We fly small loads such as rope, relay sets and medical kits over rough ground, with the pilot watching through the aircraft's camera. We run and repair the fleet ourselves. Please design a 13-inch camera-piloted (FPV) quadcopter for it.

1. Quantity and cost: 1,000 a year, at no more than about 500 dollars each without battery packs.
2. Load: 6 kg plus both packs, held by our 20 mm straps.
3. Supply: two of our six-cell lithium packs in parallel, 22.2 V, 8 Ah and 1.1 kg each, with XT90 plugs. A 50 N pull when unplugging must not reach the electronics.
4. Lift: hover at full load in still air for as long as the packs last. For 10 seconds, total thrust must reach at least 1.7 times the full weight.
5. Propellers: 13 inches, with a 6 mm bore and an M6 nut, so that other makes fit in an emergency.
6. Size and mass: within an 850 mm square with the propellers turning; at most 2.4 kg without packs.
7. Camera: our analogue camera, 20 mm wide with M2 threads in its sides. The pilot sets it by hand anywhere from level to at least 25 degrees up, and it holds in flight.
8. Radio: 5.8 GHz video through an SMA antenna, and 915 MHz control.
9. Environment: dry weather only, up to 35 °C, with dust and grass at take-off.
10. Repair: crashes are routine. Arms and propellers must be changed in the field with hand tools, without removing the electronics. We want few kinds of spare.

The designer's answer:

**What the load asks of each rotor**

1. I allow 2.35 kg for the machine. With packs and load the weight is (2.35 + 2.2 + 6) × 9.81 = 103 N, so each rotor hovers at 26 N. A peak of 1.7 times the weight needs 44 N; I size arms and motors for 50 N.

**Where load, packs and arms go**

2. Packs and load lie on top, on a deck 124 mm wide. Slung underneath, they would need legs taller than the packs. The machine stands on its bolt heads instead. The price is a high centre of gravity.

3. The motors form a square of 420 mm pitch. With 330 mm propellers the discs clear each other by 90 mm and fill a 750 mm square. The allowed 850 mm square would take a 520 mm pitch, but the lever from outer arm bolt to motor would grow from 215 to 285 mm, and the arm would bend about 2.3 times as much.

4. The arms are separate. A frame cut in one piece saves bolts, but one broken arm scraps it. Each arm lies between a 4 mm clamp plate and a 4 mm body plate, on an M4 and an M3 bolt. Its root forks round an electronics bolt, so it slides out with the boards in place. It is drilled for either hand, so one spare fits all corners.

**Arms: stiffness decides**

5. An arm is 10 mm thick and 21 mm wide at mid-span. At the M3 bolt row, 23.4 mm of width remains after the two holes: 50 × 215 / (23.4 × 10² / 6) = 28 MPa. Even phenolic laminate breaks only near 100 MPa in bending, so it would bear this doubled at the holes' edges.

6. The arms are carbon and epoxy sheet. Phenolic laminate is routed alike and costs far less, so the plates are made of it. But at 7 GPa a 21 mm wide phenolic arm would rise 50 × 215³ / (3 × 7,000 × 1,750) = 13.5 mm at peak thrust, and I estimate that it would ring near 19 Hz, too low for steady flight control. Carbon sheet of 55 GPa rises 13.5 × 7 / 55 = 1.7 mm and rings near 19 × √(55 / 7) = 53 Hz.

**Rotors without gears**

7. Each propeller sits directly on an outrunner with a 41 × 15 mm stator wound for 600 rpm/V. On 22.2 V it idles at 13,300 rpm, which leaves room for 10,000 rpm under load. A 400 rpm/V winding would stop at 8,900.

8. The motor gives 0.016 N m per ampere: 0.7 N m at 45 A lasting and 1.3 N m at 83 A peak. I estimate 50 N at the peak, hence 50 × 0.7 / 1.3 = 27 N lasting.

9. Two 696 bearings carry the shaft. A screw below clamps both inner rings and a spacer against the shaft's collar, so thrust passes through metal. The propeller is driven by the bell cap's grooved seat, not by the shaft. The motors are open for cooling, which dry weather allows.

**Electronics between the plates**

10. One four-channel speed controller, 87 × 62 mm, lies in the middle. Separate controllers on the arms would cool better, but they would sit where crashes hit and need heavy supply leads out there. The flight controller stands above it on the same four bolts.

11. A finned aluminium heat sink lies between the boards. For an estimated 26 W, with 0.016 m² of surface and 25 W/m²K, it warms by 26 / (25 × 0.016) = 65 K.

12. Each XT90 plug has two 10 AWG leads in a sleeve tied to the body plate, so a pull ends there. At the motors' lasting torque a plug carries about 53 A, against 90 A for the bought lead set. I estimate 165 A a plug in the 10 second burst, which is above that lasting rating and must be tested. Three 14 AWG leads run along each arm. The flight controller's sockets have 3, 4, 5 and 8 ways, so no plug fits the wrong one.

**Nose and tail**

13. Two 2 mm plates hold the camera. One screw a side is the pivot; a second runs in a 30 degree arc slot whose ends are the stops. Tightening the four screws holds the tilt.

14. One mount on the two tail standoffs carries the SMA socket, leaning 30 degrees aft, and the control dipole.

**How the pieces are made**

- Plates: phenolic laminate. Arms: carbon and epoxy sheet. Both are drilled and routed. There is no tooling to pay for, and lead-in chamfers lie on the face where most of the screws enter.
- Twelve standoffs: 6061 aluminium, 5 mm bar, turned and tapped.
- Motor bases and bell caps: 7075 aluminium, turned, then milled. Spacers: the same metal, turned.
- Flux rings: mild steel, turned from tube. Shafts: 420 stainless, turned, hardened and ground.
- Propellers: PA6-GF30, injection moulded, 2,000 of each hand a year. This asks for draft, a cored hub and blunt blade edges. The bore is reamed.
- Heat sink: 6063 extrusion, sawn and milled.
- Antenna mount: PA12, printed from powder, since its clips and leaning shelf would complicate a mould.
- Battery pads: EPDM, die-cut.
- Controllers: FR4 boards.
- Bought: stators, magnets, bearings, camera, radios, antennas, plugs and their silicone caps, capacitors, press nuts and screws.

**Assembly**

1. Press the nuts into the body plate. Stand the M3 deck bolts in the clamp plate, and drop arms and body plate over them.
2. Spin on four standoffs, turn the frame over, drive the remaining bolts and add the other eight standoffs.
3. Build the motors, balance the bells and screw the motors on. Fit the transmitter and receiver.
4. Solder the supply leads to the speed controller on the bench. Fit it, solder the motor leads and tie down the plugs' sleeves.
5. Add heat sink, flight controller and lock nuts, then capacitors, camera and tail mount.
6. Lower the deck over the plugs and drive its twelve screws. Push the caps onto the plugs. Fit the video antenna, then the propellers.

**Field repair**

- Propeller: one M6 nut.
- Arm: slacken the electronics bolt in its fork, take out two frame bolts and four motor screws, and peel off the glued lead sleeve.
- Motor: plug caps, deck, flight controller and heat sink come off to reach its solder pads. This is a bench job.

**Check against the brief**

1. Cost: not costed. Phenolic plates, routing without tooling and one arm pattern serve it, but the sum has to include the carbon arms, which cost far more than phenolic ones, the 4 mm deck and the plugs' caps.
2. 6 kg load: to be tested. The deck spans 121 mm between standoffs, and the heat sink is 1.5 mm below. If the standoffs only prop it, a 2.5 mm deck would bend 1.8 mm under the 80 N of a hover and 3.6 mm under the 160 N at peak thrust. Bolted ends and stiff packs should reduce that, but I don't count on them: the deck is 4 mm thick, which bends 3.6 × (2.5 / 4)³ = 0.9 mm at the peak and weighs about 60 g more. The middle strap would run through the same gap, so the outer two are the ones to use. Their 24 mm slots take the 20 mm straps.
3. Packs and plugs: met for the interface; the 50 N pull is to be tested. There is no main fuse or switch. Both packs must be fitted and charged alike, and the second plug is live once the first pack is in. A short after a crash can start a fire, but a fuse that blows in the air would drop the machine, and multirotors commonly fly without one. The hazard stays open: the buyer must be asked whether to fly without a fuse or to add one to each pack's lead. The flight instructions, still to be written, must have the motors disarmed and both plugs pulled first after a crash. Each plug has a silicone cap that comes off only for its own pack and goes back on when that is pulled. The instructions must also have both packs' voltages measured before they are plugged in, as a fuller pack would feed the other hard.
4. Lift: to be tested. The estimates are 108 N lasting against a weight of 103 N, a thin margin, and 200 N peak, or 1.9 times the weight. Whether flight control is steady on the carbon arms is to be tested too. If the lasting thrust falls short, the motors need a larger stator; if control is unsteady, the arms must be thicker.
5. Propeller fit: met, 330 mm, 6 mm bore, M6 nut. Another make's hub must be 9 to 15 mm high for the nut to clamp it.
6. Size: met, 750 mm square. Mass: estimated at 2.35 kg, to be weighed, as only 50 g are left. The drawn pieces come to 2.21 kg, the leads to about 0.11 kg and the parts on the boards to about 0.03 kg. The four arms, 310 cm³ in all, are 0.17 g/cm³ denser in carbon than in phenolic laminate, which takes about 50 g of this.
7. Camera: met for range, 0 to 30 degrees; its hold in flight is to be tested. Setting it takes a 1.5 mm key on four screws, and whether that still counts as by hand is a question for the buyer.
8. Radio: met for bands and connector.
9. Environment: to be tested. At 35 °C the heat sink would reach about 100 °C at the motors' lasting current, and bursts add to it. The flight controller lies 2.7 mm above its web and 1.3 mm from its fins, and the deck under the packs 1.5 mm above them, so before release I have to work out how hot they and the switches get. If any passes its limit, the heat sink needs more fin surface. Motors and body aren't sealed.
10. Repair: met for arms and propellers. Spares come to one arm, one motor and two propellers.

design.py (build123d, millimetres) builds the pieces and their assembly, and ends with product, the parts list, where each made piece names the folder of its shop programs. Its other words: bodies: what moves as one, the first standing still; joins: how the copies of a body hold; joints: a tree, each at 0 in the pose drawn; holds_by: the pair that keeps a setting, or hand, or load; flexible: thin and springy; stops: copies that meet at the end of a range; cables: drawn only; order: each copy with the way it comes from, and how far; show: about six seconds of the product at work; in_place: wound, tied or threaded where it sits; carries: the load of its use; yearly: how many are made in a year; spec: the ratings, loads, sizes and flows of such a product; drives: what moves each axis; tools: tool points with their payload; balances: it walks, flies, swims or balances; tolerances: datums, sizes and fits that matter, by piece. Part 1 of 2:

FILE: design.py
"""X runs to the machine's left, y aft, z up. It stands on the heads of its deck and stack bolts."""
import math

from build123d import *


# ---- Fasteners. Every screw that goes into metal and has no lock nut takes medium thread lock; the camera's four come with a dry locking coat that is safe on plastics
M2_CLEAR, M3_CLEAR, M4_CLEAR, M3_CORE, LEAD_IN = 2.2, 3.2, 4.2, 2.5, 0.3
BUTTON_HEADS = {3: (5.7, 1.65, 2), 4: (7.6, 2.2, 2.5)}  # ISO 7380: across, high, key
PRESS_NUTS, NUT_SHANK = {3: (5.6, 1.5, 4.2), 4: (8.7, 2, 6.4)}, 1.5  # PEM KF2 broaching nuts for laminate: across, high, hole
CAP_HEADS = {2: (3.8, 2, 1.5), 3: (5.5, 3, 2.5)}  # ISO 4762
LOCK_NUT_H, STACK_BOLT_L = 4, 40
M2_WASHER = (2.2, 5, 0.3)  # ISO 7089: bore, across, high

# ---- Frame, from the floor up
CLAMP_T, ARM_T, BODY_T, INSIDE_H, TOP_T = 4, 10, 4, 25, 4
CLAMP_Z = CAP_HEADS[3][1]
ARM_Z = CLAMP_Z + CLAMP_T
BODY_Z = ARM_Z + ARM_T
FLOOR_Z = BODY_Z + BODY_T
TOP_Z = FLOOR_Z + INSIDE_H
DECK_Z = TOP_Z + TOP_T
MOTOR_PITCH = 420  # a true X, 594 on the diagonal
MOTOR_R = MOTOR_PITCH / math.sqrt(2)

# A quarter of the outline that top plate and body plate share: x, y, corner radius
PLATE_CORNERS = [(62, 70, 5), (40, 78, 12), (40, 129, 4), (29, 140, 4), (29, 172, 5)]
NOTCH_R, NOTCH_Y = 28, 190  # the top plate's hollow ends, over lens and antenna
END_POST, INNER_POST, DECK_POST = (24, 167), (24, 64), (56, 60.5)
STRAP_SLOT, STRAP_PITCH = 24, 40  # for 20 mm battery straps
SIDE_SLOT_X, SIDE_SLOT_W, MID_SLOT_W = 56.5, 3.5, 5
BAY_SLOT_AT, BAY_SLOT_L, BAY_SLOT_W = (32, 100), 58, 4
WIRE_PORT = [(5, 66, 1.2), (20, 73, 1.2), (9, 76, 1.2)]
NOSE_SLOT_YS, NOSE_SLOT_L, NOSE_SLOT_W = (-134.5, -122.5), 10, 2.5
NOSE_HOLE_AT, NOSE_HOLE_D = (19, -126), 2.5
CLAMP_CORNERS = [(61, 66, 5), (44, 66, 4), (32, 52, 6)]
VENT_D = 12  # under the speed controller

# Half of an arm, from the frame's centre out; the mitred roots lock against each other
ARM_CORNERS = [(7, 6.9, 1), (15.1, 15, 1), (82, 15, 15), (104, 10.5, 40), (260, 10.5, 40), (283, 15.5, 15), (311, 15.5, 8)]
ARM_TIP, ARM_TIP_R = 344, 4
ARM_BOLT_R, FORK_W = 52, 4.4  # the root forks round its stack bolt, so that an arm slides out with the boards in place
SHAFT_HOLE_D = 11  # clears the shaft screw
STANDOFF_D, STANDOFF_THREAD = 5, 9

PAD_X, PAD_T = 32, 2
PAD_CORNERS = [(20, 29, 2), (15, 35, 2), (20, 41, 2), (20, 51, 6), (7, 60.5, 6)]  # a quarter
PAD_HOLE_X, PAD_SLOT_Y, PAD_SLOT, PAD_WINDOW_Y, PAD_WINDOW = 11, 45, (3.5, 9), 22.5, (6, 9, 2)

# ---- Motor, from the arm's upper face
MOTOR_PCD = 30  # 4 x M3, the mount of 41 mm motors
FOOT_H, FOOT_W, FOOT_HUB_D, FOOT_FILLET, SHOULDER_D = 6.5, 7, 23, 3.2, 21
STATOR_D, STATOR_H, STATOR_BORE, STATOR_Z = 41, 15, 18, 10
TEETH, TOOTH_W, YOKE_D, SHOE_AT, SHOE_W = 12, 3.2, 23, 18.6, 8.4
END_TURN, TURNS = 2, 4
TUBE_D, TUBE_TOP, TUBE_BORE = STATOR_BORE - 0.04, 24, 13  # glue gap under the stator
BEARING_ID, BEARING_OD, BEARING_W, BEARING_SPLIT = 6, 15, 5, 8.9  # 696ZZ
BEARING_ZS, BEARING_SEAT = (3, TUBE_TOP - BEARING_W), BEARING_OD + 0.02  # bonded: warm aluminium would let a pressed ring go
SPACER_BORE, SPACER_D, SPACER_BELLY, SPACER_NECK = 6.1, 8.4, 12, 3  # between the inner rings; its belly centres it in the tube for the shaft
SPACER_Z = BEARING_ZS[0] + BEARING_W
SPACER_L = BEARING_ZS[1] - SPACER_Z
SPAN_TOLERANCE = 0.02  # each way, on the base's two bearing shoulders and the spacer's length: the bearings' end play takes up what they differ by
MAGNETS, MAGNET_W, MAGNET_T, AIR_GAP = 14, 8, 1.5, 0.25
BELL_D, RING_Z, RING_H = 48, 7.5, 20.5
RING_BORE = STATOR_D + 2 * (AIR_GAP + MAGNET_T)
CAP_Z = RING_Z + RING_H
SPIGOT_Z, SPIGOT_D, SPIGOT_BORE = STATOR_Z + STATOR_H, RING_BORE - 0.03, 42  # bonded into the ring
COMB_H, COMB_SLOT = 3, MAGNET_W + 0.1  # the spigot ends in teeth that set the magnets' pitch
COMB_Z = SPIGOT_Z - COMB_H
CAP_HUB_D, CAP_BORE = 12, 7
PROP_Z = 33
CAP_CROWN = [(BELL_D / 2, 28.5), (22, 30.2), (11, 32.5), (10.5, PROP_Z)]  # radius, height
SPOKES, SPOKE_W, WINDOW_RS, WINDOW_FILLET, WINDOW_BEVEL = 5, 5, (12, 20.8), 1.6, 0.8
GRIPS, GRIP_R, GRIP_W, GRIP_DEPTH = 10, 5.5, 1.5, 0.3  # radial grooves, into which the nut presses the propeller's hub
SHAFT_Z, SHAFT_TOP, COLLAR_D = BEARING_ZS[0] + 0.5, 56, 8.6  # it ends inside the lower bearing, so that its screw clamps rings and spacer to the collar
SEAT_D, SEAT_TOP = CAP_BORE + 0.03, PROP_Z - 0.5  # pressed into the cap
PILOT_D, THREAD_D, THREAD_Z = 5.98, 6, 42  # the 6 mm bore and M6 nut of 13-inch propellers
SHAFT_TAP_DEPTH, SHAFT_DRILL_DEPTH, CENTRE_D = 7, 9, 2
WASHER_D, WASHER_T = 9, 0.8
PHASE_D, PHASE_PITCH, PHASE_Z, TAIL_END = 3.5, 3.6, 2.4, 19  # 14 AWG silicone motor leads
SLEEVE_FROM, SLEEVE_W, SLEEVE_WALL = 118, 12, 0.5

# ---- Propeller, 13 x 9, from the hub's underside
HUB_D, HUB_H, HUB_BORE, HUB_DRAFT, BLADES = 22, 11.5, 6, 1, 3
HUB_POCKET_RS, HUB_RIB, HUB_ROOF = (5.6, 8.4), 2.4, 2.8  # cored from below
# radius, chord, blade angle, lead of the mid-chord, its height, thickness
BLADE = [(5, 14, 26, 0, 5.2, 4.2), (14, 21.5, 30, 0, 6.1, 4.2), (25, 27.5, 32, 0, 7.8, 3.8), (40, 31, 31.5, 0.8, 8.6, 3.4),
         (55, 30.5, 30, 1, 8.2, 3.1), (75, 27.5, 26, 1.4, 7.3, 2.7), (100, 23, 20.5, 1.4, 6.6, 2.3), (125, 18.3, 16.5, 1.1, 6.3, 1.9),
         (145, 14.2, 14, 0.6, 6.3, 1.6), (158, 11.2, 13, 0, 6.4, 1.4), (165, 8, 12.5, -0.8, 6.3, 1.2)]
BLADE_EDGE, CAMBER = 0.8, 0.04  # blunt edges, so that the nylon fills them
AEROFOIL = [(0, 0), (0.06, 0.5), (0.16, 0.85), (0.32, 1), (0.55, 0.82), (0.78, 0.45), (1, 0)]  # along the chord, share of the thickness
NUT_AF, NUT_H, NUT_FLANGE_D = 10, 8, 14

# Each rotor: the arm's heading, +1 if it turns anticlockwise, and where a blade and a spoke stand
ROTORS = {"front left": (-45, -1, 12, -7), "front right": (-135, 1, 42, -42), "rear right": (135, -1, 69.5, 10), "rear left": (45, 1, 114, -78)}

# ---- Camera, about its pivot
CAMERA_W, CAMERA_H, CAMERA_FRONT, CAMERA_BACK = 20, 19, 4, 6  # the bay of micro cameras
LENS_D, LENS_FRONT, GLASS_D = 14, 15, 9
CAMERA_Y, CAMERA_UP, CAMERA_TILT = -153, 11.3, 30
LOCK_R, CAMERA_THREAD = 5.5, 4.5  # a second screw on each side locks the tilt
CHEEK_T, TAB_Y, TAB_L, TAB_PLAY, TAB_RELIEF, SLOT_RELIEF = 2, -154.5, 10, 0.1, 1.1, 1.7
CHEEK_NIP = 0.1  # the shoulders are this much higher than the standoffs, so that the top plate clamps them
CHEEK_H, CHEEK_Z = INSIDE_H + CHEEK_NIP, FLOOR_Z - CHEEK_NIP / 2
CHEEK_CORNERS = [(-166, 0, 0), (-130, 0, 0), (-136, 12.5, 12), (-132, CHEEK_H, 0), (-164, CHEEK_H, 0), (-162, 12.5, 20)]  # y, height, radius
CHEEK_WINDOW = [(-147, 6, 1.5), (-138, 6, 1.5), (-141, 12.5, 3), (-139, 19, 1.5), (-147, 19, 1.5)]

# ---- Boards
STACK_PITCH, BOARD_T, BOARD_HOLE, BOARD_CORNER = 30.5, 1.6, 4, 3  # the 30.5 mm controller pattern
GROMMET_D, GROMMET_LIP = 6.5, 2.7
GROMMET_H = 2 * GROMMET_LIP + BOARD_T
ESC_W, ESC_YS, FC_W = 62, (-49, 38), 37
ESC_Z = FLOOR_Z + PRESS_NUTS[3][1] + GROMMET_LIP
SWITCH_X, PHASE_PAD_X, PHASE_PAD_YS = 22.3, 28.6, (3, 9, 22)
BATTERY_PAD_XS, BATTERY_PAD_Y, BATTERY_PAD = (2.9, 14.5), 33.5, (5.6, 7)  # plus inside, minus outside, 6 apart
POLE_NOTCH_W, POLE_NOTCH_Y = 2, 29.5  # between plus and minus, so that solder can't bridge them
CAPACITOR_PAD_XS, CAPACITOR_PAD_Y = (9, 14), -45.5
SINK_Z, SINK_T, SINK_L = ESC_Z + BOARD_T + GROMMET_LIP, 1.5, 50  # the heat sink lies between the two boards' grommets
FINS, FIN_X, FIN_PITCH, FIN_T, FIN_TOP, SINK_FILLET = 6, 20.5, 4.5, 1.4, 15, 0.5  # on each side of the flight controller
WING_UP, SINK_VENT, USB_WAY = 3, (30, 20, 4.5), 14  # the wings clear the motor leads; a way through the fins takes the USB plug
GAP_PAD_W, GAP_PAD_T = 7, 3
FC_Z = SINK_Z + SINK_T + GROMMET_LIP
SOCKET_H, PLUG_OUT, WIRE_D = 2.9, 4.6, 0.9  # JST SH, 1 mm pitch; no two sockets of a board have the same number of ways
ESC_SOCKET = (0, -30, 0)  # x, y, turn
FC_SOCKETS = {"harness": (-4.5, -14.7, 0), "camera": (6.5, -14.7, 0), "video": (-4.5, 14.7, 180), "radio": (4.5, 14.7, 180)}
VTX_Y, VTX_W, VTX_PITCH, VTX_SINK_W, VTX_SINK_H = 88, 28, 20, 11, 6  # the 20 mm transmitter pattern
VTX_Z = ESC_Z
RX_Y, RX_SIZE = 142, (11, 18, 4)
CAN_AT, CAN_D, CAN_L, CAN_LEAD_PITCH = (22, -88), 12.5, 25, 5
TIE_W, TIE_T, TIE_HEAD, TIE_SLOT_X, TIE_SLOT = 2.5, 1, (4.5, 3.5), 14, (2.5, 6)

# ---- Tail
PLUG_AT, PLUG_UP, PLUG_SIZE = (13.5, 150), 8, (21.5, 10.5, 33)  # XT90
PLUG_PIN_D, PLUG_PIN_PITCH, PLUG_SHROUD = 4.5, 11, 11
PLUG_CAP_WALL, PLUG_CAP_GRIP = 1.2, 10  # it ends above the plug's finger grips
PLUG_WINDOW = (PLUG_SIZE[0] + 1, PLUG_SIZE[1] + 1, 1.6)  # the top plate lifts off over the plugs
BATTERY_LEAD_D, BOOT, BOOT_Y, LEAD_BEND_R, RUBBER_GRIP = 5.5, (13, 7), 124, 17, 0.4  # 10 AWG leads in a sleeve that runs down to the body plate
BOOT_Z = FLOOR_Z + BOOT[1] / 2
LEAD_TIE_Y, LEAD_TIE_W, LEAD_TIE_T, LEAD_TIE_SLOT = 128, 3.6, 1.2, (2.5, 6.5)
MOUNT_SLEEVE_D, MOUNT_BORE, MOUNT_WEB = 9, 5.3, (1.5, 4.5)
SHELF_AT, SHELF, ANTENNA_LEAN = (4.5, 20), (20, 9, 6), 30  # from the tail standoffs' feet
SMA_D, SMA_PITCH, SMA_FLANGE, SMA_SCREWS, SMA_TOP, SMA_FERRULE = 6.35, 25.4 / 36, (16, 6, 1.6), 12.2, 10, 8  # SMA, 1/4-36
ANTENNA_NUT, ANTENNA_TOP, STEM_D, DOME_D, DOME_H = (5, 13), 172, 4, 14, 16
DIPOLE_AT, DIPOLE_L, DIPOLE_D, DIPOLE_HUB, DIPOLE_TIP = (10, 10.3), 146, 2, (6, 18), (3, 14)
CLIP_WALL, CLIP_MOUTH, CLIP_W, CLIP_X = 1.2, 5.3, 5, 6.5
SADDLE_X, SADDLE_H = 14, 3  # a cable tie holds each half of the dipole on a saddle
SADDLE_Y = DIPOLE_AT[0] + (DIPOLE_D - RUBBER_GRIP - SADDLE_H) / 2

ON_FLOOR = (Align.CENTER, Align.CENTER, Align.MIN)
QUARTERS = [(1, 1), (-1, 1), (-1, -1), (1, -1)]


def four(x, y):
    return [(sx * x, sy * y) for sx, sy in QUARTERS]


def pair(x, y):
    return [(x, y), (-x, y)]


def polar(radius, angle):
    return radius * math.cos(math.radians(angle)), radius * math.sin(math.radians(angle))


STACK_HOLES = four(STACK_PITCH / 2, STACK_PITCH / 2)
ARM_BOLTS = four(*polar(ARM_BOLT_R, 45))
BODY_POSTS = four(*END_POST) + four(*INNER_POST)
POSTS = BODY_POSTS + four(*DECK_POST)
MOTOR_HOLES = four(*polar(MOTOR_PCD / 2, 45))
VTX_HOLES = four(VTX_PITCH / 2, VTX_PITCH / 2)
VTX_SCREWS = [(x, VTX_Y + y) for x, y in VTX_HOLES]
CHEEK_X = (CAMERA_W + CHEEK_T) / 2
CAMERA_HOLES = [Pos(side * CAMERA_W / 2, 0, z) * Rot(Y=side * 90) for side in (1, -1) for z in (0, -LOCK_R)]


def rounded(corners):
    """A face through corners (x, y, radius)."""
    with BuildSketch() as face:
        Polygon(*[c[:2] for c in corners], align=None)
        for x, y, radius in corners:
            if radius:
                fillet(face.vertices().sort_by_distance((x, y, 0))[0], radius)
    return face.sketch


def all_round(quarter):
    """The corners of an outline that is the same left and right, fore and aft."""
    return [(sx * x, sy * y, r) for sx, sy in QUARTERS for x, y, r in quarter[::sx * sy]]


def section(points):
    """A half section (radius, height), to be revolved about z."""
    with BuildSketch(Plane.XZ) as face:
        Polygon(*points, align=None)
    return face.sketch


def windows(radii, rib, count, corner):
    """The openings in a ring between straight ribs."""
    with BuildSketch() as face:
        Circle(radii[1])
        Circle(radii[0], mode=Mode.SUBTRACT)
        with PolarLocations(radii[1], count):
            Rectangle(2 * radii[1], rib, mode=Mode.SUBTRACT)
        fillet(face.vertices(), corner)
    return face.sketch


class LeadInHole(CounterSinkHole):
    """A through hole whose mouth is chamfered for the screw."""

    def __init__(self, d):
        super().__init__(d / 2, d / 2 + LEAD_IN, counter_sink_angle=90)


def plate_outline():
    """What top plate and body plate share: outline, strap slots, and the camera plates' slots, dog-boned so that the tabs bear on flat ends."""
    outline = rounded(all_round(PLATE_CORNERS))
    with BuildSketch() as face:
        add(outline)
        with GridLocations(2 * SIDE_SLOT_X, STRAP_PITCH, 2, 3):
            SlotOverall(STRAP_SLOT, SIDE_SLOT_W, rotation=90, mode=Mode.SUBTRACT)
        with Locations(four(*BAY_SLOT_AT)):
            SlotOverall(BAY_SLOT_L, BAY_SLOT_W, rotation=90, mode=Mode.SUBTRACT)
        with Locations(pair(CHEEK_X, TAB_Y)):
            Rectangle(CHEEK_T + TAB_PLAY, TAB_L + TAB_PLAY, mode=Mode.SUBTRACT)
            with GridLocations(0, TAB_L + TAB_PLAY - SLOT_RELIEF, 1, 2):
                SlotCenterToCenter(CHEEK_T + TAB_PLAY, SLOT_RELIEF, mode=Mode.SUBTRACT)
    return face.sketch


def make_top_plate():
    outline = plate_outline()
    ports = [rounded([(sx * x, sy * y, r) for x, y, r in WIRE_PORT]) for sx, sy in QUARTERS]
    with BuildPart() as plate:
        with BuildSketch():
            add(outline)
            add(ports, mode=Mode.SUBTRACT)
            with Locations((0, NOTCH_Y), (0, -NOTCH_Y)):
                Circle(NOTCH_R, mode=Mode.SUBTRACT)
            with GridLocations(0, STRAP_PITCH, 1, 3):
                SlotOverall(STRAP_SLOT, MID_SLOT_W, rotation=90, mode=Mode.SUBTRACT)
            with Locations([(0, y) for y in NOSE_SLOT_YS]):
                SlotOverall(NOSE_SLOT_L, NOSE_SLOT_W, mode=Mode.SUBTRACT)
            with Locations(pair(*NOSE_HOLE_AT)):
                Circle(NOSE_HOLE_D / 2, mode=Mode.SUBTRACT)
            with Locations(pair(*PLUG_AT)):
                RectangleRounded(*PLUG_WINDOW, mode=Mode.SUBTRACT)
        extrude(amount=TOP_T)
        with Locations([(x, y, TOP_T) for x, y in POSTS]):
            LeadInHole(M3_CLEAR)
    return plate.part


def make_body_plate():
    """Like clamp plate and arms it lies underside up: the screws come from that face."""
    outline = plate_outline()
    with BuildPart() as plate:
        with BuildSketch():
            add(outline)
            Circle(VENT_D / 2, mode=Mode.SUBTRACT)
            with Locations(pair(TIE_SLOT_X, CAN_AT[1])):
                SlotOverall(TIE_SLOT[1], TIE_SLOT[0], rotation=90, mode=Mode.SUBTRACT)
            with Locations(pair(PLUG_AT[0], LEAD_TIE_Y)), GridLocations(BOOT[0] - RUBBER_GRIP + LEAD_TIE_SLOT[0], 0, 2, 1):
                SlotOverall(LEAD_TIE_SLOT[1], LEAD_TIE_SLOT[0], rotation=90, mode=Mode.SUBTRACT)
        extrude(amount=BODY_T)
        with Locations((0, 0, BODY_T)):
            with Locations(POSTS):
                LeadInHole(M3_CLEAR)
            with Locations(STACK_HOLES + VTX_SCREWS):  # press nut seats
                LeadInHole(PRESS_NUTS[3][2])
            with Locations(ARM_BOLTS):
                LeadInHole(PRESS_NUTS[4][2])
    return plate.part


def make_clamp_plate():
    outline = rounded(all_round(CLAMP_CORNERS))
    with BuildPart() as plate:
        extrude(outline, CLAMP_T)
        Hole(VENT_D / 2)
        with Locations((0, 0, CLAMP_T)):
            with Locations(STACK_HOLES + four(*DECK_POST)):
                LeadInHole(M3_CLEAR)
            with Locations(ARM_BOLTS):
                LeadInHole(M4_CLEAR)
    return plate.part


def make_arm():
    """Lies along x with the frame's centre at its origin. It is drilled for the deck bolt of either hand, so that it fits any corner"""
    outline = rounded([(x, -y, r) for x, y, r in ARM_CORNERS] + [(ARM_TIP, 0, ARM_TIP_R)] + ARM_CORNERS[::-1])
    deck_bolt = Vector(DECK_POST).rotate(Axis.Z, -45)
    with BuildPart() as arm:
        extrude(outline, ARM_T)
        with BuildSketch():
            SlotCenterToCenter(STACK_PITCH * math.sqrt(2), FORK_W)
        extrude(amount=ARM_T, mode=Mode.SUBTRACT)
        with Locations((deck_bolt.X, 0, ARM_T)), GridLocations(0, 2 * deck_bolt.Y, 1, 2):
            LeadInHole(M3_CLEAR)
        with Locations((ARM_BOLT_R, 0, ARM_T)):
            LeadInHole(M4_CLEAR)
        with Locations((MOTOR_R, 0, ARM_T)):
            Hole(SHAFT_HOLE_D / 2)
            with Locations(MOTOR_HOLES):
                LeadInHole(M3_CLEAR)
    return arm.part


def make_camera_plate():
    """Lies flat: x is the frame's y, and y the height above the body plate."""
    outline, window = rounded(CHEEK_CORNERS), rounded(CHEEK_WINDOW)
    with BuildPart() as plate:
        with BuildSketch():
            add(outline)
            with Locations((TAB_Y, CHEEK_H / 2 + (TOP_T - BODY_T) / 2)):
                Rectangle(TAB_L, BODY_T + INSIDE_H + TOP_T)
            with Locations((TAB_Y, CHEEK_H / 2)), GridLocations(TAB_L + 2 * TAB_RELIEF, CHEEK_H, 2, 2):
                Circle(TAB_RELIEF, mode=Mode.SUBTRACT)  # lets the shoulders seat
            add(window, mode=Mode.SUBTRACT)
            with Locations((CAMERA_Y, CAMERA_UP)):
                Circle(M2_CLEAR / 2, mode=Mode.SUBTRACT)
                SlotArc(Edge.make_circle(LOCK_R, start_angle=270 - CAMERA_TILT, end_angle=270), M2_CLEAR, mode=Mode.SUBTRACT)
        extrude(amount=CHEEK_T)
    return plate.part


def make_standoff():
    with BuildPart() as standoff:
        Cylinder(STANDOFF_D / 2, INSIDE_H, align=ON_FLOOR)
        chamfer(standoff.edges().filter_by(GeomType.CIRCLE), LEAD_IN)
        Hole(M3_CORE / 2)
        with Locations(Pos(Z=INSIDE_H), Rot(X=180)):
            Hole(3 / 2, STANDOFF_THREAD)
    return standoff.part


def make_battery_pad():
    outline = rounded(all_round(PAD_CORNERS))
    with BuildPart() as pad:
        with BuildSketch():
            add(outline)
            with Locations(four(PAD_HOLE_X, PAD_SLOT_Y)):
                SlotOverall(PAD_SLOT[1], PAD_SLOT[0], rotation=90, mode=Mode.SUBTRACT)
            with Locations(four(PAD_HOLE_X, PAD_WINDOW_Y)):
                RectangleRounded(*PAD_WINDOW, mode=Mode.SUBTRACT)
        extrude(amount=PAD_T)
    return pad.part


# ---- Motor
def foot_outline():
    with BuildSketch() as face:
        Circle(FOOT_HUB_D / 2)
        for angle in (45, -45):
            SlotCenterToCenter(MOTOR_PCD, FOOT_W, rotation=angle)
        fillet([v for v in face.vertices() if abs(math.hypot(v.X, v.Y) - FOOT_HUB_D / 2) < 0.01 and abs(v.Y) > 1], FOOT_FILLET)
    return face.sketch


def make_motor_base():
    seat, tube, bore, c = BEARING_SEAT / 2, TUBE_D / 2, TUBE_BORE / 2, LEAD_IN
    low, high = BEARING_ZS[0] + BEARING_W, BEARING_ZS[1]
    foot = foot_outline()
    post = section([(0, FOOT_H), (SHOULDER_D / 2, FOOT_H), (SHOULDER_D / 2, STATOR_Z), (tube, STATOR_Z), (tube, TUBE_TOP - c), (tube - c, TUBE_TOP), (0, TUBE_TOP)])
    seats = section([(0, 0), (seat + c, 0), (seat, c), (seat, low), (bore, low), (bore, high), (seat, high), (seat, TUBE_TOP - c), (seat + c, TUBE_TOP), (0, TUBE_TOP)])
    with BuildPart() as base:
        extrude(foot, FOOT_H)
        revolve(post, Axis.Z)
        revolve(seats, Axis.Z, mode=Mode.SUBTRACT)
        with Locations(MOTOR_HOLES):
            Hole(3 / 2)
    return base.part


def make_stator_core():
    with BuildPart() as core:
        with BuildSketch(Plane.XY.offset(STATOR_Z)):
            Circle(YOKE_D / 2)
            with PolarLocations(SHOE_AT, TEETH):
                Rectangle(SHOE_AT - STATOR_BORE / 2, TOOTH_W, align=(Align.MAX, Align.CENTER))
                Rectangle(STATOR_D / 2 - SHOE_AT + 1, SHOE_W, align=(Align.MIN, Align.CENTER))
            Circle(STATOR_D / 2, mode=Mode.INTERSECT)
            Circle(STATOR_BORE / 2, mode=Mode.SUBTRACT)
        extrude(amount=STATOR_H)
    return core.part


def make_winding():
    """Twelve coils, their crossover wires, and three tails that leave toward the body."""
    step = (SHOE_AT - YOKE_D / 2 - 0.2) / TURNS
    with BuildPart() as coil:
        for k in range(TURNS):
            at = YOKE_D / 2 + 0.1 + k * step
            wide = 2 * at * math.tan(math.pi / TEETH) - 0.3
            with BuildSketch(Plane.YZ.offset(at)), Locations((0, STATOR_Z + STATOR_H / 2)):
                RectangleRounded(wide, STATOR_H + 2 * END_TURN - 0.3 * (TURNS - 1 - k), wide / 3)
                Rectangle(TOOTH_W, STATOR_H, mode=Mode.SUBTRACT)
            extrude(amount=step)
    tail_x, link_z = -YOKE_D / 2 - 2.5, STATOR_Z - END_TURN
    with BuildPart() as winding:
        with PolarLocations(0, TEETH):
            add(coil.part)
        with BuildSketch(Plane.XY.offset(link_z - 0.2)):
            Circle(1.2 - tail_x)
            Circle(-tail_x - 1.2, mode=Mode.SUBTRACT)
        extrude(amount=1.2)
        for y in (-PHASE_PITCH, 0, PHASE_PITCH):
            with Locations((tail_x, y, PHASE_Z)):
                Cylinder(0.7, link_z - PHASE_Z, align=ON_FLOOR)
            with BuildSketch(Plane.YZ.offset(-TAIL_END)), Locations((y, PHASE_Z)):
                Circle(PHASE_D / 2 - 0.3)
            extrude(amount=TAIL_END + tail_x + 1)
    return winding.part


def make_bell_cap():
    bore, hub, spigot, slot, c = CAP_BORE / 2, CAP_HUB_D / 2, SPIGOT_D / 2, COMB_SLOT / 2, LEAD_IN
    profile = section([(bore + c, SPIGOT_Z), (hub, SPIGOT_Z), (hub, CAP_Z), (SPIGOT_BORE / 2, CAP_Z), (SPIGOT_BORE / 2, COMB_Z), (spigot - c, COMB_Z),
                       (spigot, COMB_Z + c), (spigot, CAP_Z), (BELL_D / 2, CAP_Z), *CAP_CROWN, (bore, PROP_Z), (bore, SPIGOT_Z + c)])
    openings = windows(WINDOW_RS, SPOKE_W, SPOKES, WINDOW_FILLET)
    with BuildSketch(Plane.YZ.offset(SPIGOT_BORE / 2 - 1)) as pocket:  # for a magnet's end, with a lead-in
        Polygon((slot + c, COMB_Z), (slot, COMB_Z + c), (slot, SPIGOT_Z), (-slot, SPIGOT_Z), (-slot, COMB_Z + c), (-slot - c, COMB_Z), align=None)
    with BuildPart() as cap:
        revolve(profile, Axis.Z)
        extrude(openings, PROP_Z, mode=Mode.SUBTRACT)
        crown = max(cap.faces().filter_by(GeomType.CONE), key=lambda face: len(face.inner_wires()))
        chamfer(crown.inner_wires().edges(), WINDOW_BEVEL)
        gap = extrude(pocket.sketch, BELL_D / 2 - SPIGOT_BORE / 2, mode=Mode.PRIVATE)
        with PolarLocations(0, MAGNETS):
            add(gap, mode=Mode.SUBTRACT)
        with BuildSketch(Plane.XY.offset(PROP_Z)), PolarLocations((GRIP_R + WINDOW_RS[0]) / 2, GRIPS):
            SlotCenterToCenter(WINDOW_RS[0] - GRIP_R, GRIP_W)
        extrude(amount=-GRIP_DEPTH, mode=Mode.SUBTRACT)
    return cap.part


def make_flux_ring():
    inner, outer, c = RING_BORE / 2, BELL_D / 2, LEAD_IN
    profile = section([(inner, RING_Z + c), (inner + c, RING_Z), (outer - c, RING_Z), (outer, RING_Z + c), (outer, CAP_Z), (inner + c, CAP_Z), (inner, CAP_Z - c)])
    with BuildPart() as ring:
        revolve(profile, Axis.Z)
    return ring.part


def make_magnet():
    with BuildPart() as magnet:
        with BuildSketch(Plane.XY.offset(STATOR_Z)):
            Circle(RING_BORE / 2 - 0.02)  # glue gap
            Circle(STATOR_D / 2 + AIR_GAP, mode=Mode.SUBTRACT)
            Rectangle(RING_BORE, MAGNET_W, align=(Align.MIN, Align.CENTER), mode=Mode.INTERSECT)
        extrude(amount=STATOR_H)
    return magnet.part


def make_bearing_spacer():
    """As long as the base's shoulder, and of its metal, so that clamping the inner rings doesn't load the balls, cold or warm."""
    bore, neck, belly, c = SPACER_BORE / 2, SPACER_D / 2, SPACER_BELLY / 2, LEAD_IN
    half = [(bore, c), (bore + c, 0), (neck, 0), (neck, SPACER_NECK), (belly - c, SPACER_NECK), (belly, SPACER_NECK + c)]
    profile = section(half + [(r, SPACER_L - z) for r, z in half[::-1]])
    with BuildPart() as spacer:
        revolve(profile, Axis.Z)
    return spacer.part


def make_shaft():
    journal, collar, seat, pilot, thread, c = BEARING_ID / 2, COLLAR_D / 2, SEAT_D / 2, PILOT_D / 2, THREAD_D / 2, LEAD_IN
    profile = section([(0, SHAFT_Z), (journal - c, SHAFT_Z), (journal, SHAFT_Z + c), (journal, TUBE_TOP), (collar, TUBE_TOP), (collar, SPIGOT_Z), (seat, SPIGOT_Z),
                       (seat, SEAT_TOP - c), (seat - c, SEAT_TOP), (pilot, SEAT_TOP), (pilot, THREAD_Z), (thread, THREAD_Z), (thread, SHAFT_TOP - 2 * c),
                       (thread - 2 * c, SHAFT_TOP), (CENTRE_D / 2, SHAFT_TOP), (0, SHAFT_TOP - CENTRE_D / 2)])
    with BuildPart() as shaft:
        revolve(profile, Axis.Z)
        with Locations(Pos(Z=SHAFT_Z) * Rot(X=180)):
            Hole(3 / 2, SHAFT_TAP_DEPTH)
            Hole(M3_CORE / 2, SHAFT_DRILL_DEPTH)
    return shaft.part


# ---- Propeller
def blade_point(row, along, hand, lift=0):
    """A point of a blade's mean line, from its leading edge (0) to its trailing edge (1)."""
    radius, chord, angle, lead, height, _ = row
    y, z = polar(chord * (0.5 - along), angle)
    return Vector(radius, hand * (lead + y), height + z + 4 * CAMBER * chord * along * (1 - along) + lift)


def blade_section(row, hand):
    back, face = ([blade_point(row, along, hand, side * (BLADE_EDGE + share * (row[5] - BLADE_EDGE)) / 2) for along, share in AEROFOIL] for side in (1, -1))
    steps = [along for along, _ in AEROFOIL]
    return Face(Wire([Edge.make_spline(back, parameters=steps), Edge.make_line(back[-1], face[-1]), Edge.make_spline(face, parameters=steps), Edge.make_line(face[0], back[0])]))


def make_propeller(hand, bore=HUB_BORE):
    sections = [blade_section(row, hand) for row in BLADE]
    slope = math.tan(math.radians(HUB_DRAFT))
    inner, outer, depth = *HUB_POCKET_RS, HUB_H - HUB_ROOF
    ring = section([(inner, 0), (outer, 0), (outer - depth * slope, depth), (inner + depth * slope, depth)])
    with BuildPart() as pockets:
        revolve(ring, Axis.Z)
        with BuildSketch(Plane.YZ):  # ribs
            Trapezoid(HUB_RIB, depth, 90 + HUB_DRAFT, align=(Align.CENTER, Align.MIN))
        rib = extrude(amount=HUB_D / 2, mode=Mode.PRIVATE)
        with PolarLocations(0, 2 * BLADES):
            add(rib, mode=Mode.SUBTRACT)
    with BuildPart() as blade:
        loft(sections)
    with BuildPart() as propeller:
        Cone(HUB_D / 2, HUB_D / 2 - HUB_H * slope, HUB_H, align=ON_FLOOR)
        with PolarLocations(0, BLADES):
            add(blade.part)
        add(pockets.part, mode=Mode.SUBTRACT)
        if bore:
            Hole(bore / 2)
    return propeller.part


def make_propeller_ccw():
    return make_propeller(1)


def make_propeller_cw():
    return make_propeller(-1)


# ---- Boards
def make_speed_controller():
    front, back = ESC_YS
    with BuildPart() as board:
        with BuildSketch():
            with Locations((0, (front + back) / 2)):
                RectangleRounded(ESC_W, back - front, BOARD_CORNER)
            with Locations(pair(sum(BATTERY_PAD_XS) / 2, back)):
                SlotOverall(2 * (back - POLE_NOTCH_Y), POLE_NOTCH_W, rotation=90, mode=Mode.SUBTRACT)
            with Locations(STACK_HOLES):
                Circle(BOARD_HOLE / 2, mode=Mode.SUBTRACT)
        extrude(amount=BOARD_T)
    return board.part


def make_flight_controller():
    with BuildPart() as board:
        with BuildSketch():
            RectangleRounded(FC_W, FC_W, BOARD_CORNER)
            with Locations(STACK_HOLES):
                Circle(BOARD_HOLE / 2, mode=Mode.SUBTRACT)
        extrude(amount=BOARD_T)
    return board.part


def sink_section():
    """A web over the speed controller, which steps up into a wing at each side's second fin."""
    fins = [FIN_X + k * FIN_PITCH for k in range(FINS)]
    with BuildSketch() as face:
        Rectangle(2 * fins[1] + FIN_T, SINK_T, align=(Align.CENTER, Align.MIN))
        with Locations(pair((fins[1] + fins[-1]) / 2, WING_UP)):
            Rectangle(fins[-1] - fins[1], SINK_T, align=(Align.CENTER, Align.MIN))
        for k, x in enumerate(fins):
            with Locations(pair(x, FIN_TOP)):
                Rectangle(FIN_T, FIN_TOP - (WING_UP if k > 1 else 0), align=(Align.CENTER, Align.MAX))
        fillet(face.vertices(), SINK_FILLET)
    return face.sketch


def make_heat_sink():
    """Its fins lie along the airstream."""
    profile = Plane.XZ * sink_section()
    with BuildPart() as sink:
        extrude(profile, SINK_L / 2, both=True)
        with Locations((0, 0, SINK_T)):
            Box(2 * (FIN_X + FINS * FIN_PITCH), USB_WAY, FIN_TOP, align=ON_FLOOR, mode=Mode.SUBTRACT)
            with Locations(STACK_HOLES):
                LeadInHole(M3_CLEAR)
        with BuildSketch():
            RectangleRounded(*SINK_VENT)
        extrude(amount=SINK_T, mode=Mode.SUBTRACT)
    return sink.part


# ---- Tail
SHELF_PLACE = Pos(0, *SHELF_AT) * Rot(X=-ANTENNA_LEAN)


def make_antenna_mount():
    """Slides over the two tail standoffs."""
    hub = DIPOLE_HUB[0] / 2
    with BuildPart() as mount:
        with BuildSketch():
            with Locations(pair(END_POST[0], 0)):
                Circle(MOUNT_SLEEVE_D / 2)
            with Locations((0, sum(MOUNT_WEB) / 2)):
                Rectangle(2 * END_POST[0] - 2, MOUNT_WEB[1] - MOUNT_WEB[0])
            with Locations(pair(END_POST[0], 0)):
                Circle(MOUNT_BORE / 2, mode=Mode.SUBTRACT)
        extrude(amount=INSIDE_H)
        with Locations(SHELF_PLACE):  # the socket's shelf, and room above it
            Box(SHELF[0], 3 * SHELF[1], 2 * SHELF[2], align=ON_FLOOR, mode=Mode.SUBTRACT)
            Box(*SHELF, align=(Align.CENTER, Align.CENTER, Align.MAX))
        for x, _ in pair(CLIP_X, 0):  # clips for the dipole, open aft
            with BuildSketch(Plane.YZ.offset(x)), Locations(DIPOLE_AT):
                Circle(hub + CLIP_WALL)
                Rectangle(DIPOLE_AT[0] - MOUNT_WEB[0], hub, align=(Align.MAX, Align.CENTER))
                Circle(hub - RUBBER_GRIP / 2, mode=Mode.SUBTRACT)
                Polygon((0, -CLIP_MOUTH / 2), (2, -CLIP_MOUTH / 2), (5, -hub - CLIP_WALL), (5, hub + CLIP_WALL), (2, CLIP_MOUTH / 2), (0, CLIP_MOUTH / 2), align=None, mode=Mode.SUBTRACT)
            extrude(amount=CLIP_W / 2, both=True)
        for x, _ in pair(SADDLE_X, 0):  # saddles for its two halves, with a slot for the tie above and below
            with BuildSketch(Plane.YZ.offset(x)), Locations(DIPOLE_AT):
                with Locations((SADDLE_Y - DIPOLE_AT[0], 0)):
                    Rectangle(SADDLE_Y - MOUNT_WEB[0], SADDLE_H, align=(Align.MAX, Align.CENTER))
                Circle(DIPOLE_D / 2, mode=Mode.SUBTRACT)
            extrude(amount=CLIP_W / 2, both=True)
            with BuildSketch(Plane.XZ), Locations((x, DIPOLE_AT[1])), GridLocations(0, SADDLE_H + TIE_T + 0.5, 1, 2):
                Rectangle(TIE_W + 0.7, TIE_T + 0.5)
            extrude(amount=-MOUNT_WEB[1], mode=Mode.SUBTRACT)
        with BuildSketch(Plane.XZ), Locations((0, DIPOLE_AT[1] - 1)):  # both coaxial leads pass here
            RectangleRounded(2 * CLIP_X - CLIP_W - 0.4, 9, 2)
        extrude(amount=-MOUNT_WEB[1] - 0.1, mode=Mode.SUBTRACT)
        with Locations(SHELF_PLACE):
            Hole(2.3, 2 * SHELF[2])
            with Locations(pair(SMA_SCREWS / 2, 0)):
                Hole(0.85, SHELF[2] + 0.5)
    return mount.part


# ---- Bought parts
def make_screw(d, length, head, key):
    """head: its outline (radius, height), from the bearing face up."""
    tip, top = 0.12 * d, head[-1][1]
    profile = section([(0, -length), (d / 2 - tip, -length), (d / 2, tip - length), (d / 2, 0), *head, (0, top)])
    with BuildPart() as screw:
        revolve(profile, Axis.Z)
        with BuildSketch(Plane.XY.offset(top)):
            RegularPolygon(key / 2, 6, major_radius=False)
        extrude(amount=-0.6 * top, mode=Mode.SUBTRACT)
    return screw.part


def make_button_screw(d, length):
    across, high, key = BUTTON_HEADS[d]
    return make_screw(d, length, [(across * r / 2, high * h) for r, h in ((1, 0), (1, 0.15), (0.91, 0.4), (0.7, 0.75), (0.42, 1))], key)


def make_cap_screw(d, length):
    across, high, key = CAP_HEADS[d]
    return make_screw(d, length, [(across / 2, 0), (across / 2, 0.9 * high), (0.46 * across, high)], key)


def make_tapping_screw():
    return make_screw(2.2, 6.5, [(2, 0), (2, 0.7), (1.2, 1.6)], 1.3)


def make_ring(bore, across, high):
    with BuildPart() as ring:
        Cylinder(across / 2, high, align=ON_FLOOR)
        Hole(bore / 2)
    return ring.part


def make_bearing_outer():
    with BuildPart() as ring:
        Cylinder(BEARING_OD / 2, BEARING_W, align=ON_FLOOR)
        chamfer(ring.edges().filter_by(GeomType.CIRCLE), 0.2)
        Hole(BEARING_SPLIT / 2 + 0.1)
        with Locations(Pos(Z=BEARING_W), Rot(X=180)):  # the shields lie below the rings' faces
            Hole(TUBE_BORE / 2, 0.3)
    return ring.part


def make_gap_pad():
    """Hangs from the heat sink's underside; the switches sink into it."""
    with BuildPart() as pad:
        Box(GAP_PAD_W, SINK_L, GAP_PAD_T, align=(Align.CENTER, Align.CENTER, Align.MAX))
    return pad.part


def make_press_nut(d):
    across, high, hole = PRESS_NUTS[d]
    with BuildPart() as nut:
        Cylinder(across / 2, high, align=ON_FLOOR)
        Cylinder(hole / 2 + 0.02, NUT_SHANK, align=(Align.CENTER, Align.CENTER, Align.MAX))  # its knurl cuts 0.2 into the hole's wall
        Hole(d / 2)
    return nut.part


def make_lock_nut():
    with BuildPart() as nut:
        with BuildSketch():
            RegularPolygon(5.5 / 2, 6, major_radius=False)
        extrude(amount=2.4)
        with Locations((0, 0, 2.4)):
            Cone(2.6, 2.2, LOCK_NUT_H - 2.4, align=ON_FLOOR)
        Hole(3 / 2)
    return nut.part


def make_propeller_nut():
    flange, flats = NUT_FLANGE_D / 2, NUT_AF / 2
    envelope = section([(0, 0), (flange, 0), (flange, 1), (flats - 0.2, 2), (flats - 0.2, NUT_H - 0.8), (flats - 1, NUT_H), (0, NUT_H)])
    with BuildPart() as nut:
        with BuildSketch():
            RegularPolygon(flats, 6, major_radius=False)
        extrude(amount=NUT_H - 2.2)
        revolve(envelope, Axis.Z)
        Hole(THREAD_D / 2)
    return nut.part


def make_grommet():
    lip, neck = GROMMET_D / 2, BOARD_HOLE / 2
    profile = section([(1.5, 0), (lip, 0), (lip, GROMMET_LIP), (neck, GROMMET_LIP), (neck, GROMMET_LIP + BOARD_T), (lip, GROMMET_LIP + BOARD_T), (lip, GROMMET_H), (1.5, GROMMET_H)])
    with BuildPart() as grommet:
        revolve(profile, Axis.Z)
    return grommet.part


def make_socket(ways):
    """Open toward -y. A JST SH socket and the plug in it are one piece"""
    with BuildPart() as socket:
        with Locations((0, -0.45, 0)):
            Box(ways + 2, 4.25, SOCKET_H, align=ON_FLOOR)
        with Locations((0, -PLUG_OUT, SOCKET_H / 2)):
            Box(ways + 1, PLUG_OUT, SOCKET_H - 0.6, align=(Align.CENTER, Align.MIN, Align.CENTER))
    return socket.part


def make_lead_sleeve():
    with BuildPart() as sleeve:
        with BuildSketch(Plane.YZ.offset(SLEEVE_FROM - MOTOR_R)), Locations((0, PHASE_Z)):
            SlotOverall(SLEEVE_W, 2 * PHASE_Z)
            SlotOverall(SLEEVE_W - 2 * SLEEVE_WALL, 2 * (PHASE_Z - SLEEVE_WALL), mode=Mode.SUBTRACT)
        extrude(amount=MOTOR_R - SLEEVE_FROM - TAIL_END - 1)
    return sleeve.part


def make_camera():
    """Looks along -y, with its pivot at the origin."""
    lens = LENS_D / 2
    with BuildPart() as camera:
        with BuildSketch(Plane.YZ), Locations(((CAMERA_BACK - CAMERA_FRONT) / 2, 0)):
            RectangleRounded(CAMERA_FRONT + CAMERA_BACK, CAMERA_H, 2)
        extrude(amount=CAMERA_W / 2, both=True)
        with BuildSketch():  # lock ring, barrel and hood
            Polygon((0, -CAMERA_FRONT), (lens + 0.5, -CAMERA_FRONT), (lens + 0.5, -CAMERA_FRONT - 2), (lens - 1, -CAMERA_FRONT - 2), (lens - 1, 5 - LENS_FRONT),
                    (lens, 4 - LENS_FRONT), (lens, 0.6 - LENS_FRONT), (lens - 0.6, -LENS_FRONT), (GLASS_D / 2 + 0.8, -LENS_FRONT), (GLASS_D / 2, 1 - LENS_FRONT),
                    (0, 1 - LENS_FRONT), align=None)
        revolve(axis=Axis.Y)
        with Locations((0, CAMERA_BACK, 0)):  # its plug
            Box(6, 2.5, 3.5, align=(Align.CENTER, Align.MIN, Align.CENTER))
        with Locations(CAMERA_HOLES):
            Hole(2 / 2, CAMERA_THREAD)
    return camera.part


def make_lens():
    with BuildPart() as lens:
        with BuildSketch():
            with BuildLine():
                Polyline((0, -LENS_FRONT - 0.3), (0, 1 - LENS_FRONT), (GLASS_D / 2, 1 - LENS_FRONT))
                TangentArc((0, -LENS_FRONT - 0.3), (GLASS_D / 2, 1 - LENS_FRONT), tangent=(1, 0))
            make_face()
        revolve(axis=Axis.Y)
    return lens.part


def make_transmitter():
    with BuildPart() as unit:
        with BuildSketch():
            RectangleRounded(VTX_W, VTX_W, BOARD_CORNER)
            with Locations(VTX_HOLES):
                Circle(BOARD_HOLE / 2, mode=Mode.SUBTRACT)
        extrude(amount=BOARD_T)
        with Locations((0, 0, BOARD_T)):
            Box(VTX_W, VTX_SINK_W, 2, align=ON_FLOOR)
            with GridLocations(3, 0, 9, 1):  # fins along the airstream
                Box(1.2, VTX_SINK_W, VTX_SINK_H, align=ON_FLOOR)
            with GridLocations(0, VTX_W - 6, 1, 2):  # signal plug in front, MMCX plug behind
                Box(7, 6, SOCKET_H, align=ON_FLOOR)
    return unit.part


def make_receiver():
    with BuildPart() as unit:
        Box(*RX_SIZE, align=ON_FLOOR)
        fillet(unit.edges().filter_by(Axis.Y), 1)
    return unit.part


def make_capacitor():
    """Lies along y with its leads aft."""
    with BuildPart() as can:
        Cylinder(CAN_D / 2, CAN_L, rotation=(90, 0, 0))
        fillet(can.edges().filter_by(GeomType.CIRCLE), 0.8)
        with Locations(pair(CAN_LEAD_PITCH / 2, CAN_L / 2)):
            Cylinder(0.5, 2, rotation=(90, 0, 0))
    return can.part


def make_cable_tie():
    """Round a capacitor and down through two slots of the body plate; the can's axis is its origin."""
    r, under = CAN_D / 2, -CAN_D / 2 - BODY_T
    left, right = TIE_SLOT_X + TIE_SLOT[0] / 2 - CAN_AT[0], BAY_SLOT_AT[0] - BAY_SLOT_W / 2 - CAN_AT[0]
    with BuildSketch() as inside:
        with BuildLine():
            Polyline(polar(r, 172), (left, -r), (left, under), (right, under), (right, -r), polar(r, 14))
            CenterArc((0, 0), r, 14, 158)
        make_face()
    with BuildPart() as tie:
        with BuildSketch(Plane.XZ):
            add(inside.sketch)
            offset(amount=TIE_T)
            add(inside.sketch, mode=Mode.SUBTRACT)
        extrude(amount=TIE_W / 2, both=True)
        with Locations((0, 0, r)):
            Box(TIE_HEAD[0], *TIE_HEAD, align=ON_FLOOR)
    return tie.part


def plug_section(inset):
    """The XT90's keyed outline."""
    x, y, key = PLUG_SIZE[0] / 2 - inset, PLUG_SIZE[1] / 2 - inset, 2.6 - inset / 2
    return rounded([(-x, -y, 1), (x - key, -y, 1), (x, key - y, 1), (x, y - key, 1), (x - key, y, 1), (-x, y, 1)])


def make_battery_plug():
    width, depth, height = PLUG_SIZE
    skirt, body, mouth = plug_section(0.8), plug_section(0), plug_section(1)
    with BuildPart() as plug:
        loft([skirt, Pos(Z=10) * body])
        extrude(Pos(Z=10) * body, height - 10)
        extrude(Pos(Z=height) * mouth, -PLUG_SHROUD, mode=Mode.SUBTRACT)
        with Locations([(-1, y * depth / 2, z) for y in (1, -1) for z in (11.5, 14.5, 17.5, 20.5)]):  # finger grips
            Box(width - 8, 1, 1.2, mode=Mode.SUBTRACT)
    return plug.part


def make_plug_pin():
    with BuildPart() as pin:
        Cylinder(PLUG_PIN_D / 2, PLUG_SHROUD - 1, align=ON_FLOOR)
        fillet(pin.edges().sort_by(Axis.Z)[-1], 1)
        with Locations((0, 0, 3)):
            Box(0.5, PLUG_PIN_D, PLUG_SHROUD, align=ON_FLOOR, mode=Mode.SUBTRACT)
    return pin.part


def make_plug_cap():
    """Stretched over a plug's mouth, and drawn so; the plug's foot is its origin."""
    outside, inside, foot = plug_section(-PLUG_CAP_WALL), plug_section(0), PLUG_SIZE[2] - PLUG_CAP_GRIP
    with BuildPart() as cap:
        extrude(Pos(Z=foot) * outside, PLUG_CAP_GRIP + PLUG_CAP_WALL)
        extrude(Pos(Z=foot) * inside, PLUG_CAP_GRIP, mode=Mode.SUBTRACT)
    return cap.part


def make_lead_boot():
    """Both leads of a plug in their sleeve: from the plug down through the top plate, and forward along the body plate."""
    drop = DECK_Z + PLUG_UP - BOOT_Z
    with BuildPart() as boot:
        with BuildLine(Plane.YZ) as way:
            FilletPolyline((0, 0), (0, -drop), (BOOT_Y - PLUG_AT[1], -drop), radius=LEAD_BEND_R)
        with BuildSketch():
            SlotOverall(*BOOT)
        sweep(path=way.line)
    return boot.part


def make_lead_tie():
    """Round a boot and through two slots of the body plate, whose upper face is its origin. Drawn to 60 N with a tie gun, it grips with
    some 120 N, so that a pull on the plug ends here and not at the board"""
    half, top = (BOOT[0] - RUBBER_GRIP) / 2, BOOT[1] - RUBBER_GRIP
    inside = rounded([(-half, -BODY_T, 0), (half, -BODY_T, 0), (half, top, top / 2), (-half, top, top / 2)])
    with BuildPart() as tie:
        with BuildSketch(Plane.XZ):
            add(inside)
            offset(amount=LEAD_TIE_T)
            add(inside, mode=Mode.SUBTRACT)
        extrude(amount=LEAD_TIE_W / 2, both=True)
        with Locations((0, 0, BOOT[1])):
            Box(TIE_HEAD[0], LEAD_TIE_W + 2, TIE_HEAD[1], align=ON_FLOOR)
    return tie.part


def make_dipole_tie():
    """Round one half of the dipole, its saddle and the mount's web."""
    with BuildSketch() as inside:
        with Locations((SADDLE_Y, 0)):
            Rectangle(SADDLE_Y - MOUNT_WEB[0], SADDLE_H, align=(Align.MAX, Align.CENTER))
            Circle(SADDLE_H / 2)
    with BuildPart() as tie:
        with BuildSketch(Plane.YZ):
            add(inside.sketch)
            offset(amount=TIE_T)
            add(inside.sketch, mode=Mode.SUBTRACT)
        extrude(amount=TIE_W / 2, both=True)
        with Locations((0, MOUNT_WEB[0], 0)):
            Box(*TIE_HEAD, TIE_HEAD[0], align=(Align.CENTER, Align.MAX, Align.CENTER))
    return tie.part


def make_antenna_socket():
    with BuildPart() as socket:
        with BuildSketch():
            SlotOverall(SMA_FLANGE[0] + 1, SMA_FLANGE[1] + 1)
            with Locations(pair(SMA_SCREWS / 2, 0)):
                Circle(1.3, mode=Mode.SUBTRACT)
        extrude(amount=SMA_FLANGE[2])
        Cylinder(SMA_D / 2, SMA_TOP, align=ON_FLOOR)
        Cylinder(2, SMA_FERRULE, align=(Align.CENTER, Align.CENTER, Align.MAX))
    return socket.part


def make_antenna_nut():
    with BuildPart() as nut:
        with BuildSketch(Plane.XY.offset(ANTENNA_NUT[0])):
            RegularPolygon(8 / 2, 6, major_radius=False, rotation=30)
        extrude(amount=ANTENNA_NUT[1] - ANTENNA_NUT[0])
        Cylinder(SMA_D / 2, SMA_TOP, align=ON_FLOOR, mode=Mode.SUBTRACT)
    return nut.part

def make_video_antenna():
    stem, dome, foot, neck = STEM_D / 2, DOME_D / 2, ANTENNA_NUT[1], ANTENNA_TOP - DOME_H
    profile = section([(0, foot), (stem + 1, foot), (stem + 1, foot + 8), (stem, foot + 11), (stem, neck - 5), (stem + 1.5, neck - 1), (dome - 1, neck), (dome, neck + 1),
                       (dome, ANTENNA_TOP - 1.5), (dome - 1.5, ANTENNA_TOP), (0, ANTENNA_TOP)])
    with BuildPart() as antenna:
        revolve(profile, Axis.Z)
        with Locations((0, 0, neck + 2)), PolarLocations(dome + 0.5, 8):  # flutes
            Cylinder(1.1, DOME_H, align=ON_FLOOR, mode=Mode.SUBTRACT)
    return antenna.part


def make_control_antenna():
    with BuildPart() as dipole:
        Cylinder(DIPOLE_D / 2, DIPOLE_L, rotation=(0, 90, 0))
        Cylinder(DIPOLE_HUB[0] / 2, DIPOLE_HUB[1], rotation=(0, 90, 0))
        with Locations(pair((DIPOLE_L - DIPOLE_TIP[1]) / 2, 0)):
            Cylinder(DIPOLE_TIP[0] / 2, DIPOLE_TIP[1], rotation=(0, 90, 0))
    return dipole.part


# ---- Places
FLIP = Rot(X=180)
MOTORS = [Rot(Z=heading) * Pos(MOTOR_R, 0, BODY_Z) for heading, *_ in ROTORS.values()]
BELLS = [Pos(motor.position) * Rot(Z=rotor[3]) for motor, rotor in zip(MOTORS, ROTORS.values())]
HUBS = [Pos(motor.position) * Pos(Z=PROP_Z) * Rot(Z=rotor[2]) for motor, rotor in zip(MOTORS, ROTORS.values())]
ARMS = [Rot(Z=heading) * Pos(Z=BODY_Z) * FLIP for heading, *_ in ROTORS.values()]
CAMERA = Pos(0, CAMERA_Y, CHEEK_Z + CAMERA_UP)
MOUNT = Pos(0, END_POST[1], FLOOR_Z)
ANTENNA = MOUNT * SHELF_PLACE
BOOTS = [Pos(x, y, DECK_Z + PLUG_UP) for x, y in pair(*PLUG_AT)]
PLUGS = [boot * Rot(Z=turn) for boot, turn in zip(BOOTS, (0, 180))]  # the XT90's chamfered end is minus: outboard on both, like the black leads
CANS = [Pos(CAN_AT[0], CAN_AT[1], FLOOR_Z + CAN_D / 2), Pos(-CAN_AT[0], CAN_AT[1], FLOOR_Z + CAN_D / 2)]
SOCKETS = {name: Pos(x, y, FC_Z + BOARD_T) * Rot(Z=turn) for name, (x, y, turn) in FC_SOCKETS.items()}
SOCKETS["speed"] = Pos(*ESC_SOCKET[:2], ESC_Z + BOARD_T)

if __name__ == "__main__":
    arm, standoff, cheek, pad = make_arm(), make_standoff(), make_camera_plate(), make_battery_pad()
    base, core, winding, sleeve = make_motor_base(), make_stator_core(), make_winding(), make_lead_sleeve()
    cap, ring, magnet, shaft = make_bell_cap(), make_flux_ring(), make_magnet(), make_shaft()
    outer, inner = make_bearing_outer(), make_ring(BEARING_ID, BEARING_SPLIT, BEARING_W)
    spacer, washer, camera_washer = make_bearing_spacer(), make_ring(M3_CLEAR, WASHER_D, WASHER_T), make_ring(*M2_WASHER)
    clockwise, anticlockwise, propeller_nut = make_propeller_cw(), make_propeller_ccw(), make_propeller_nut()
    m3 = {length: make_button_screw(3, length) for length in (6, 10, 12, 16)}
    stack_bolt, deck_bolt = make_cap_screw(3, STACK_BOLT_L), make_cap_screw(3, 25)
    arm_bolt, camera_screw, tapping_screw = make_button_screw(4, 20), make_cap_screw(2, 6), make_tapping_screw()
    stack_nut, arm_nut, lock_nut, grommet = make_press_nut(3), make_press_nut(4), make_lock_nut(), make_grommet()
    socket_8, gap_pad = make_socket(8), make_gap_pad()
    can, tie, plug, pin = make_capacitor(), make_cable_tie(), make_battery_plug(), make_plug_pin()
    boot, lead_tie, dipole_tie, plug_cap = make_lead_boot(), make_lead_tie(), make_dipole_tie(), make_plug_cap()
    assembly = Compound(children=[
        Pos(Z=ARM_Z) * FLIP * make_clamp_plate(),  # Clamp plate-1
        *[place * arm for place in ARMS],  # Arm
        Pos(Z=FLOOR_Z) * Rot(Y=180) * make_body_plate(),  # Body plate-1
        Pos(Z=TOP_Z) * make_top_plate(),  # Top plate-1
        *[Pos(x, y, FLOOR_Z) * arm_nut for x, y in ARM_BOLTS],  # Press nut M4
        *[Pos(x, y, FLOOR_Z) * stack_nut for x, y in STACK_HOLES + VTX_SCREWS],  # Press nut M3
        *[Pos(x, y, CLAMP_Z) * FLIP * arm_bolt for x, y in ARM_BOLTS],  # Arm bolt
        *[Pos(x, y, CLAMP_Z) * FLIP * stack_bolt for x, y in STACK_HOLES],  # Stack bolt
        *[Pos(x, y, CLAMP_Z) * FLIP * deck_bolt for x, y in four(*DECK_POST)],  # Deck bolt
        *[Pos(x, y, FLOOR_Z) * standoff for x, y in POSTS],  # Standoff
        *[Pos(x, y, BODY_Z) * FLIP * m3[10] for x, y in BODY_POSTS],  # Body screw
        *[Pos(x, y, DECK_Z) * m3[10] for x, y in POSTS],  # Top screw
        *[Pos(x, y, DECK_Z) * pad for x, y in pair(PAD_X, 0)],  # Battery pad
        *[motor * base for motor in MOTORS],  # Motor base
        *[motor * core for motor in MOTORS],  # Stator
        *[motor * winding for motor in MOTORS],  # Winding
        *[motor * Pos(Z=z) * outer for motor in MOTORS for z in BEARING_ZS],  # Bearing outer ring
        *[motor * Pos(Z=z) * inner for motor in MOTORS for z in BEARING_ZS],  # Bearing inner ring
        *[motor * Pos(x, y, -ARM_T) * FLIP * m3[16] for motor in MOTORS for x, y in MOTOR_HOLES],  # Motor screw
        *[motor * sleeve for motor in MOTORS],  # Lead sleeve
        *[bell * shaft for bell in BELLS],  # Shaft
        *[bell * cap for bell in BELLS],  # Bell cap
        *[bell * ring for bell in BELLS],  # Flux ring
        *[bell * Rot(Z=k * 360 / MAGNETS) * magnet for bell in BELLS for k in range(0, MAGNETS, 2)],  # Magnet
        *[bell * Rot(Z=k * 360 / MAGNETS) * magnet for bell in BELLS for k in range(1, MAGNETS, 2)],  # Reverse magnet
        *[bell * Pos(Z=SPACER_Z) * spacer for bell in BELLS],  # Bearing spacer
        *[bell * Pos(Z=BEARING_ZS[0] - WASHER_T) * washer for bell in BELLS],  # Shaft washer
        *[bell * Pos(Z=BEARING_ZS[0] - WASHER_T) * FLIP * m3[6] for bell in BELLS],  # Shaft screw
        *[hub * clockwise for hub in HUBS[0::2]],  # Propeller CW
        *[hub * anticlockwise for hub in HUBS[1::2]],  # Propeller CCW
        *[hub * Pos(Z=HUB_H) * propeller_nut for hub in HUBS],  # Propeller nut
        Pos(Z=ESC_Z) * make_speed_controller(),  # Speed controller board-1
        *[Pos(x, y, SINK_Z) * gap_pad for x, y in pair(SWITCH_X, 0)],  # Thermal pad
        Pos(Z=SINK_Z) * make_heat_sink(),  # Heat sink-1
        Pos(Z=FC_Z) * make_flight_controller(),  # Flight controller board-1
        *[Pos(x, y, z - GROMMET_LIP) * grommet for z, holes in ((ESC_Z, STACK_HOLES), (FC_Z, STACK_HOLES), (VTX_Z, VTX_SCREWS)) for x, y in holes],  # Grommet
        *[Pos(x, y, FC_Z + BOARD_T + GROMMET_LIP) * lock_nut for x, y in STACK_HOLES],  # Lock nut
        *[SOCKETS[name] * socket_8 for name in ("speed", "harness")],  # Harness socket
        SOCKETS["camera"] * make_socket(3),  # Camera socket-1
        SOCKETS["radio"] * make_socket(4),  # Radio socket-1
        SOCKETS["video"] * make_socket(5),  # Video socket-1
        Pos(0, VTX_Y, VTX_Z) * make_transmitter(),  # Video transmitter-1
        *[Pos(x, y, VTX_Z + BOARD_T + GROMMET_LIP) * m3[12] for x, y in VTX_SCREWS],  # Transmitter screw
        Pos(0, RX_Y, FLOOR_Z) * make_receiver(),  # Receiver-1
        *[place * can for place in CANS],  # Capacitor
        *[place * Rot(Z=turn) * tie for place, turn in zip(CANS, (0, 180))],  # Cable tie
        *[Pos(x - CHEEK_T / 2, 0, CHEEK_Z) * Plane.YZ.location * cheek for x, _ in pair(CHEEK_X, 0)],  # Camera plate
        CAMERA * make_camera(),  # Camera-1
        CAMERA * make_lens(),  # Lens-1
        *[CAMERA * hole * Pos(Z=CHEEK_T) * camera_washer for hole in CAMERA_HOLES],  # Camera washer
        *[CAMERA * hole * Pos(Z=CHEEK_T + M2_WASHER[2]) * camera_screw for hole in CAMERA_HOLES],  # Camera screw
        MOUNT * make_antenna_mount(),  # Antenna mount-1
        ANTENNA * make_antenna_socket(),  # Antenna socket-1
        *[ANTENNA * Pos(x, y, SMA_FLANGE[2]) * tapping_screw for x, y in pair(SMA_SCREWS / 2, 0)],  # Socket screw
        ANTENNA * make_antenna_nut(),  # Antenna nut-1
        ANTENNA * make_video_antenna(),  # Video antenna-1
        MOUNT * Pos(0, *DIPOLE_AT) * make_control_antenna(),  # Control antenna-1
        *[MOUNT * Pos(x, y, DIPOLE_AT[1]) * dipole_tie for x, y in pair(SADDLE_X, 0)],  # Dipole tie
        *[place * boot for place in BOOTS],  # Lead boot
        *[Pos(x, y, FLOOR_Z) * lead_tie for x, y in pair(PLUG_AT[0], LEAD_TIE_Y)],  # Lead tie
        *[place * plug for place in PLUGS],  # Battery plug
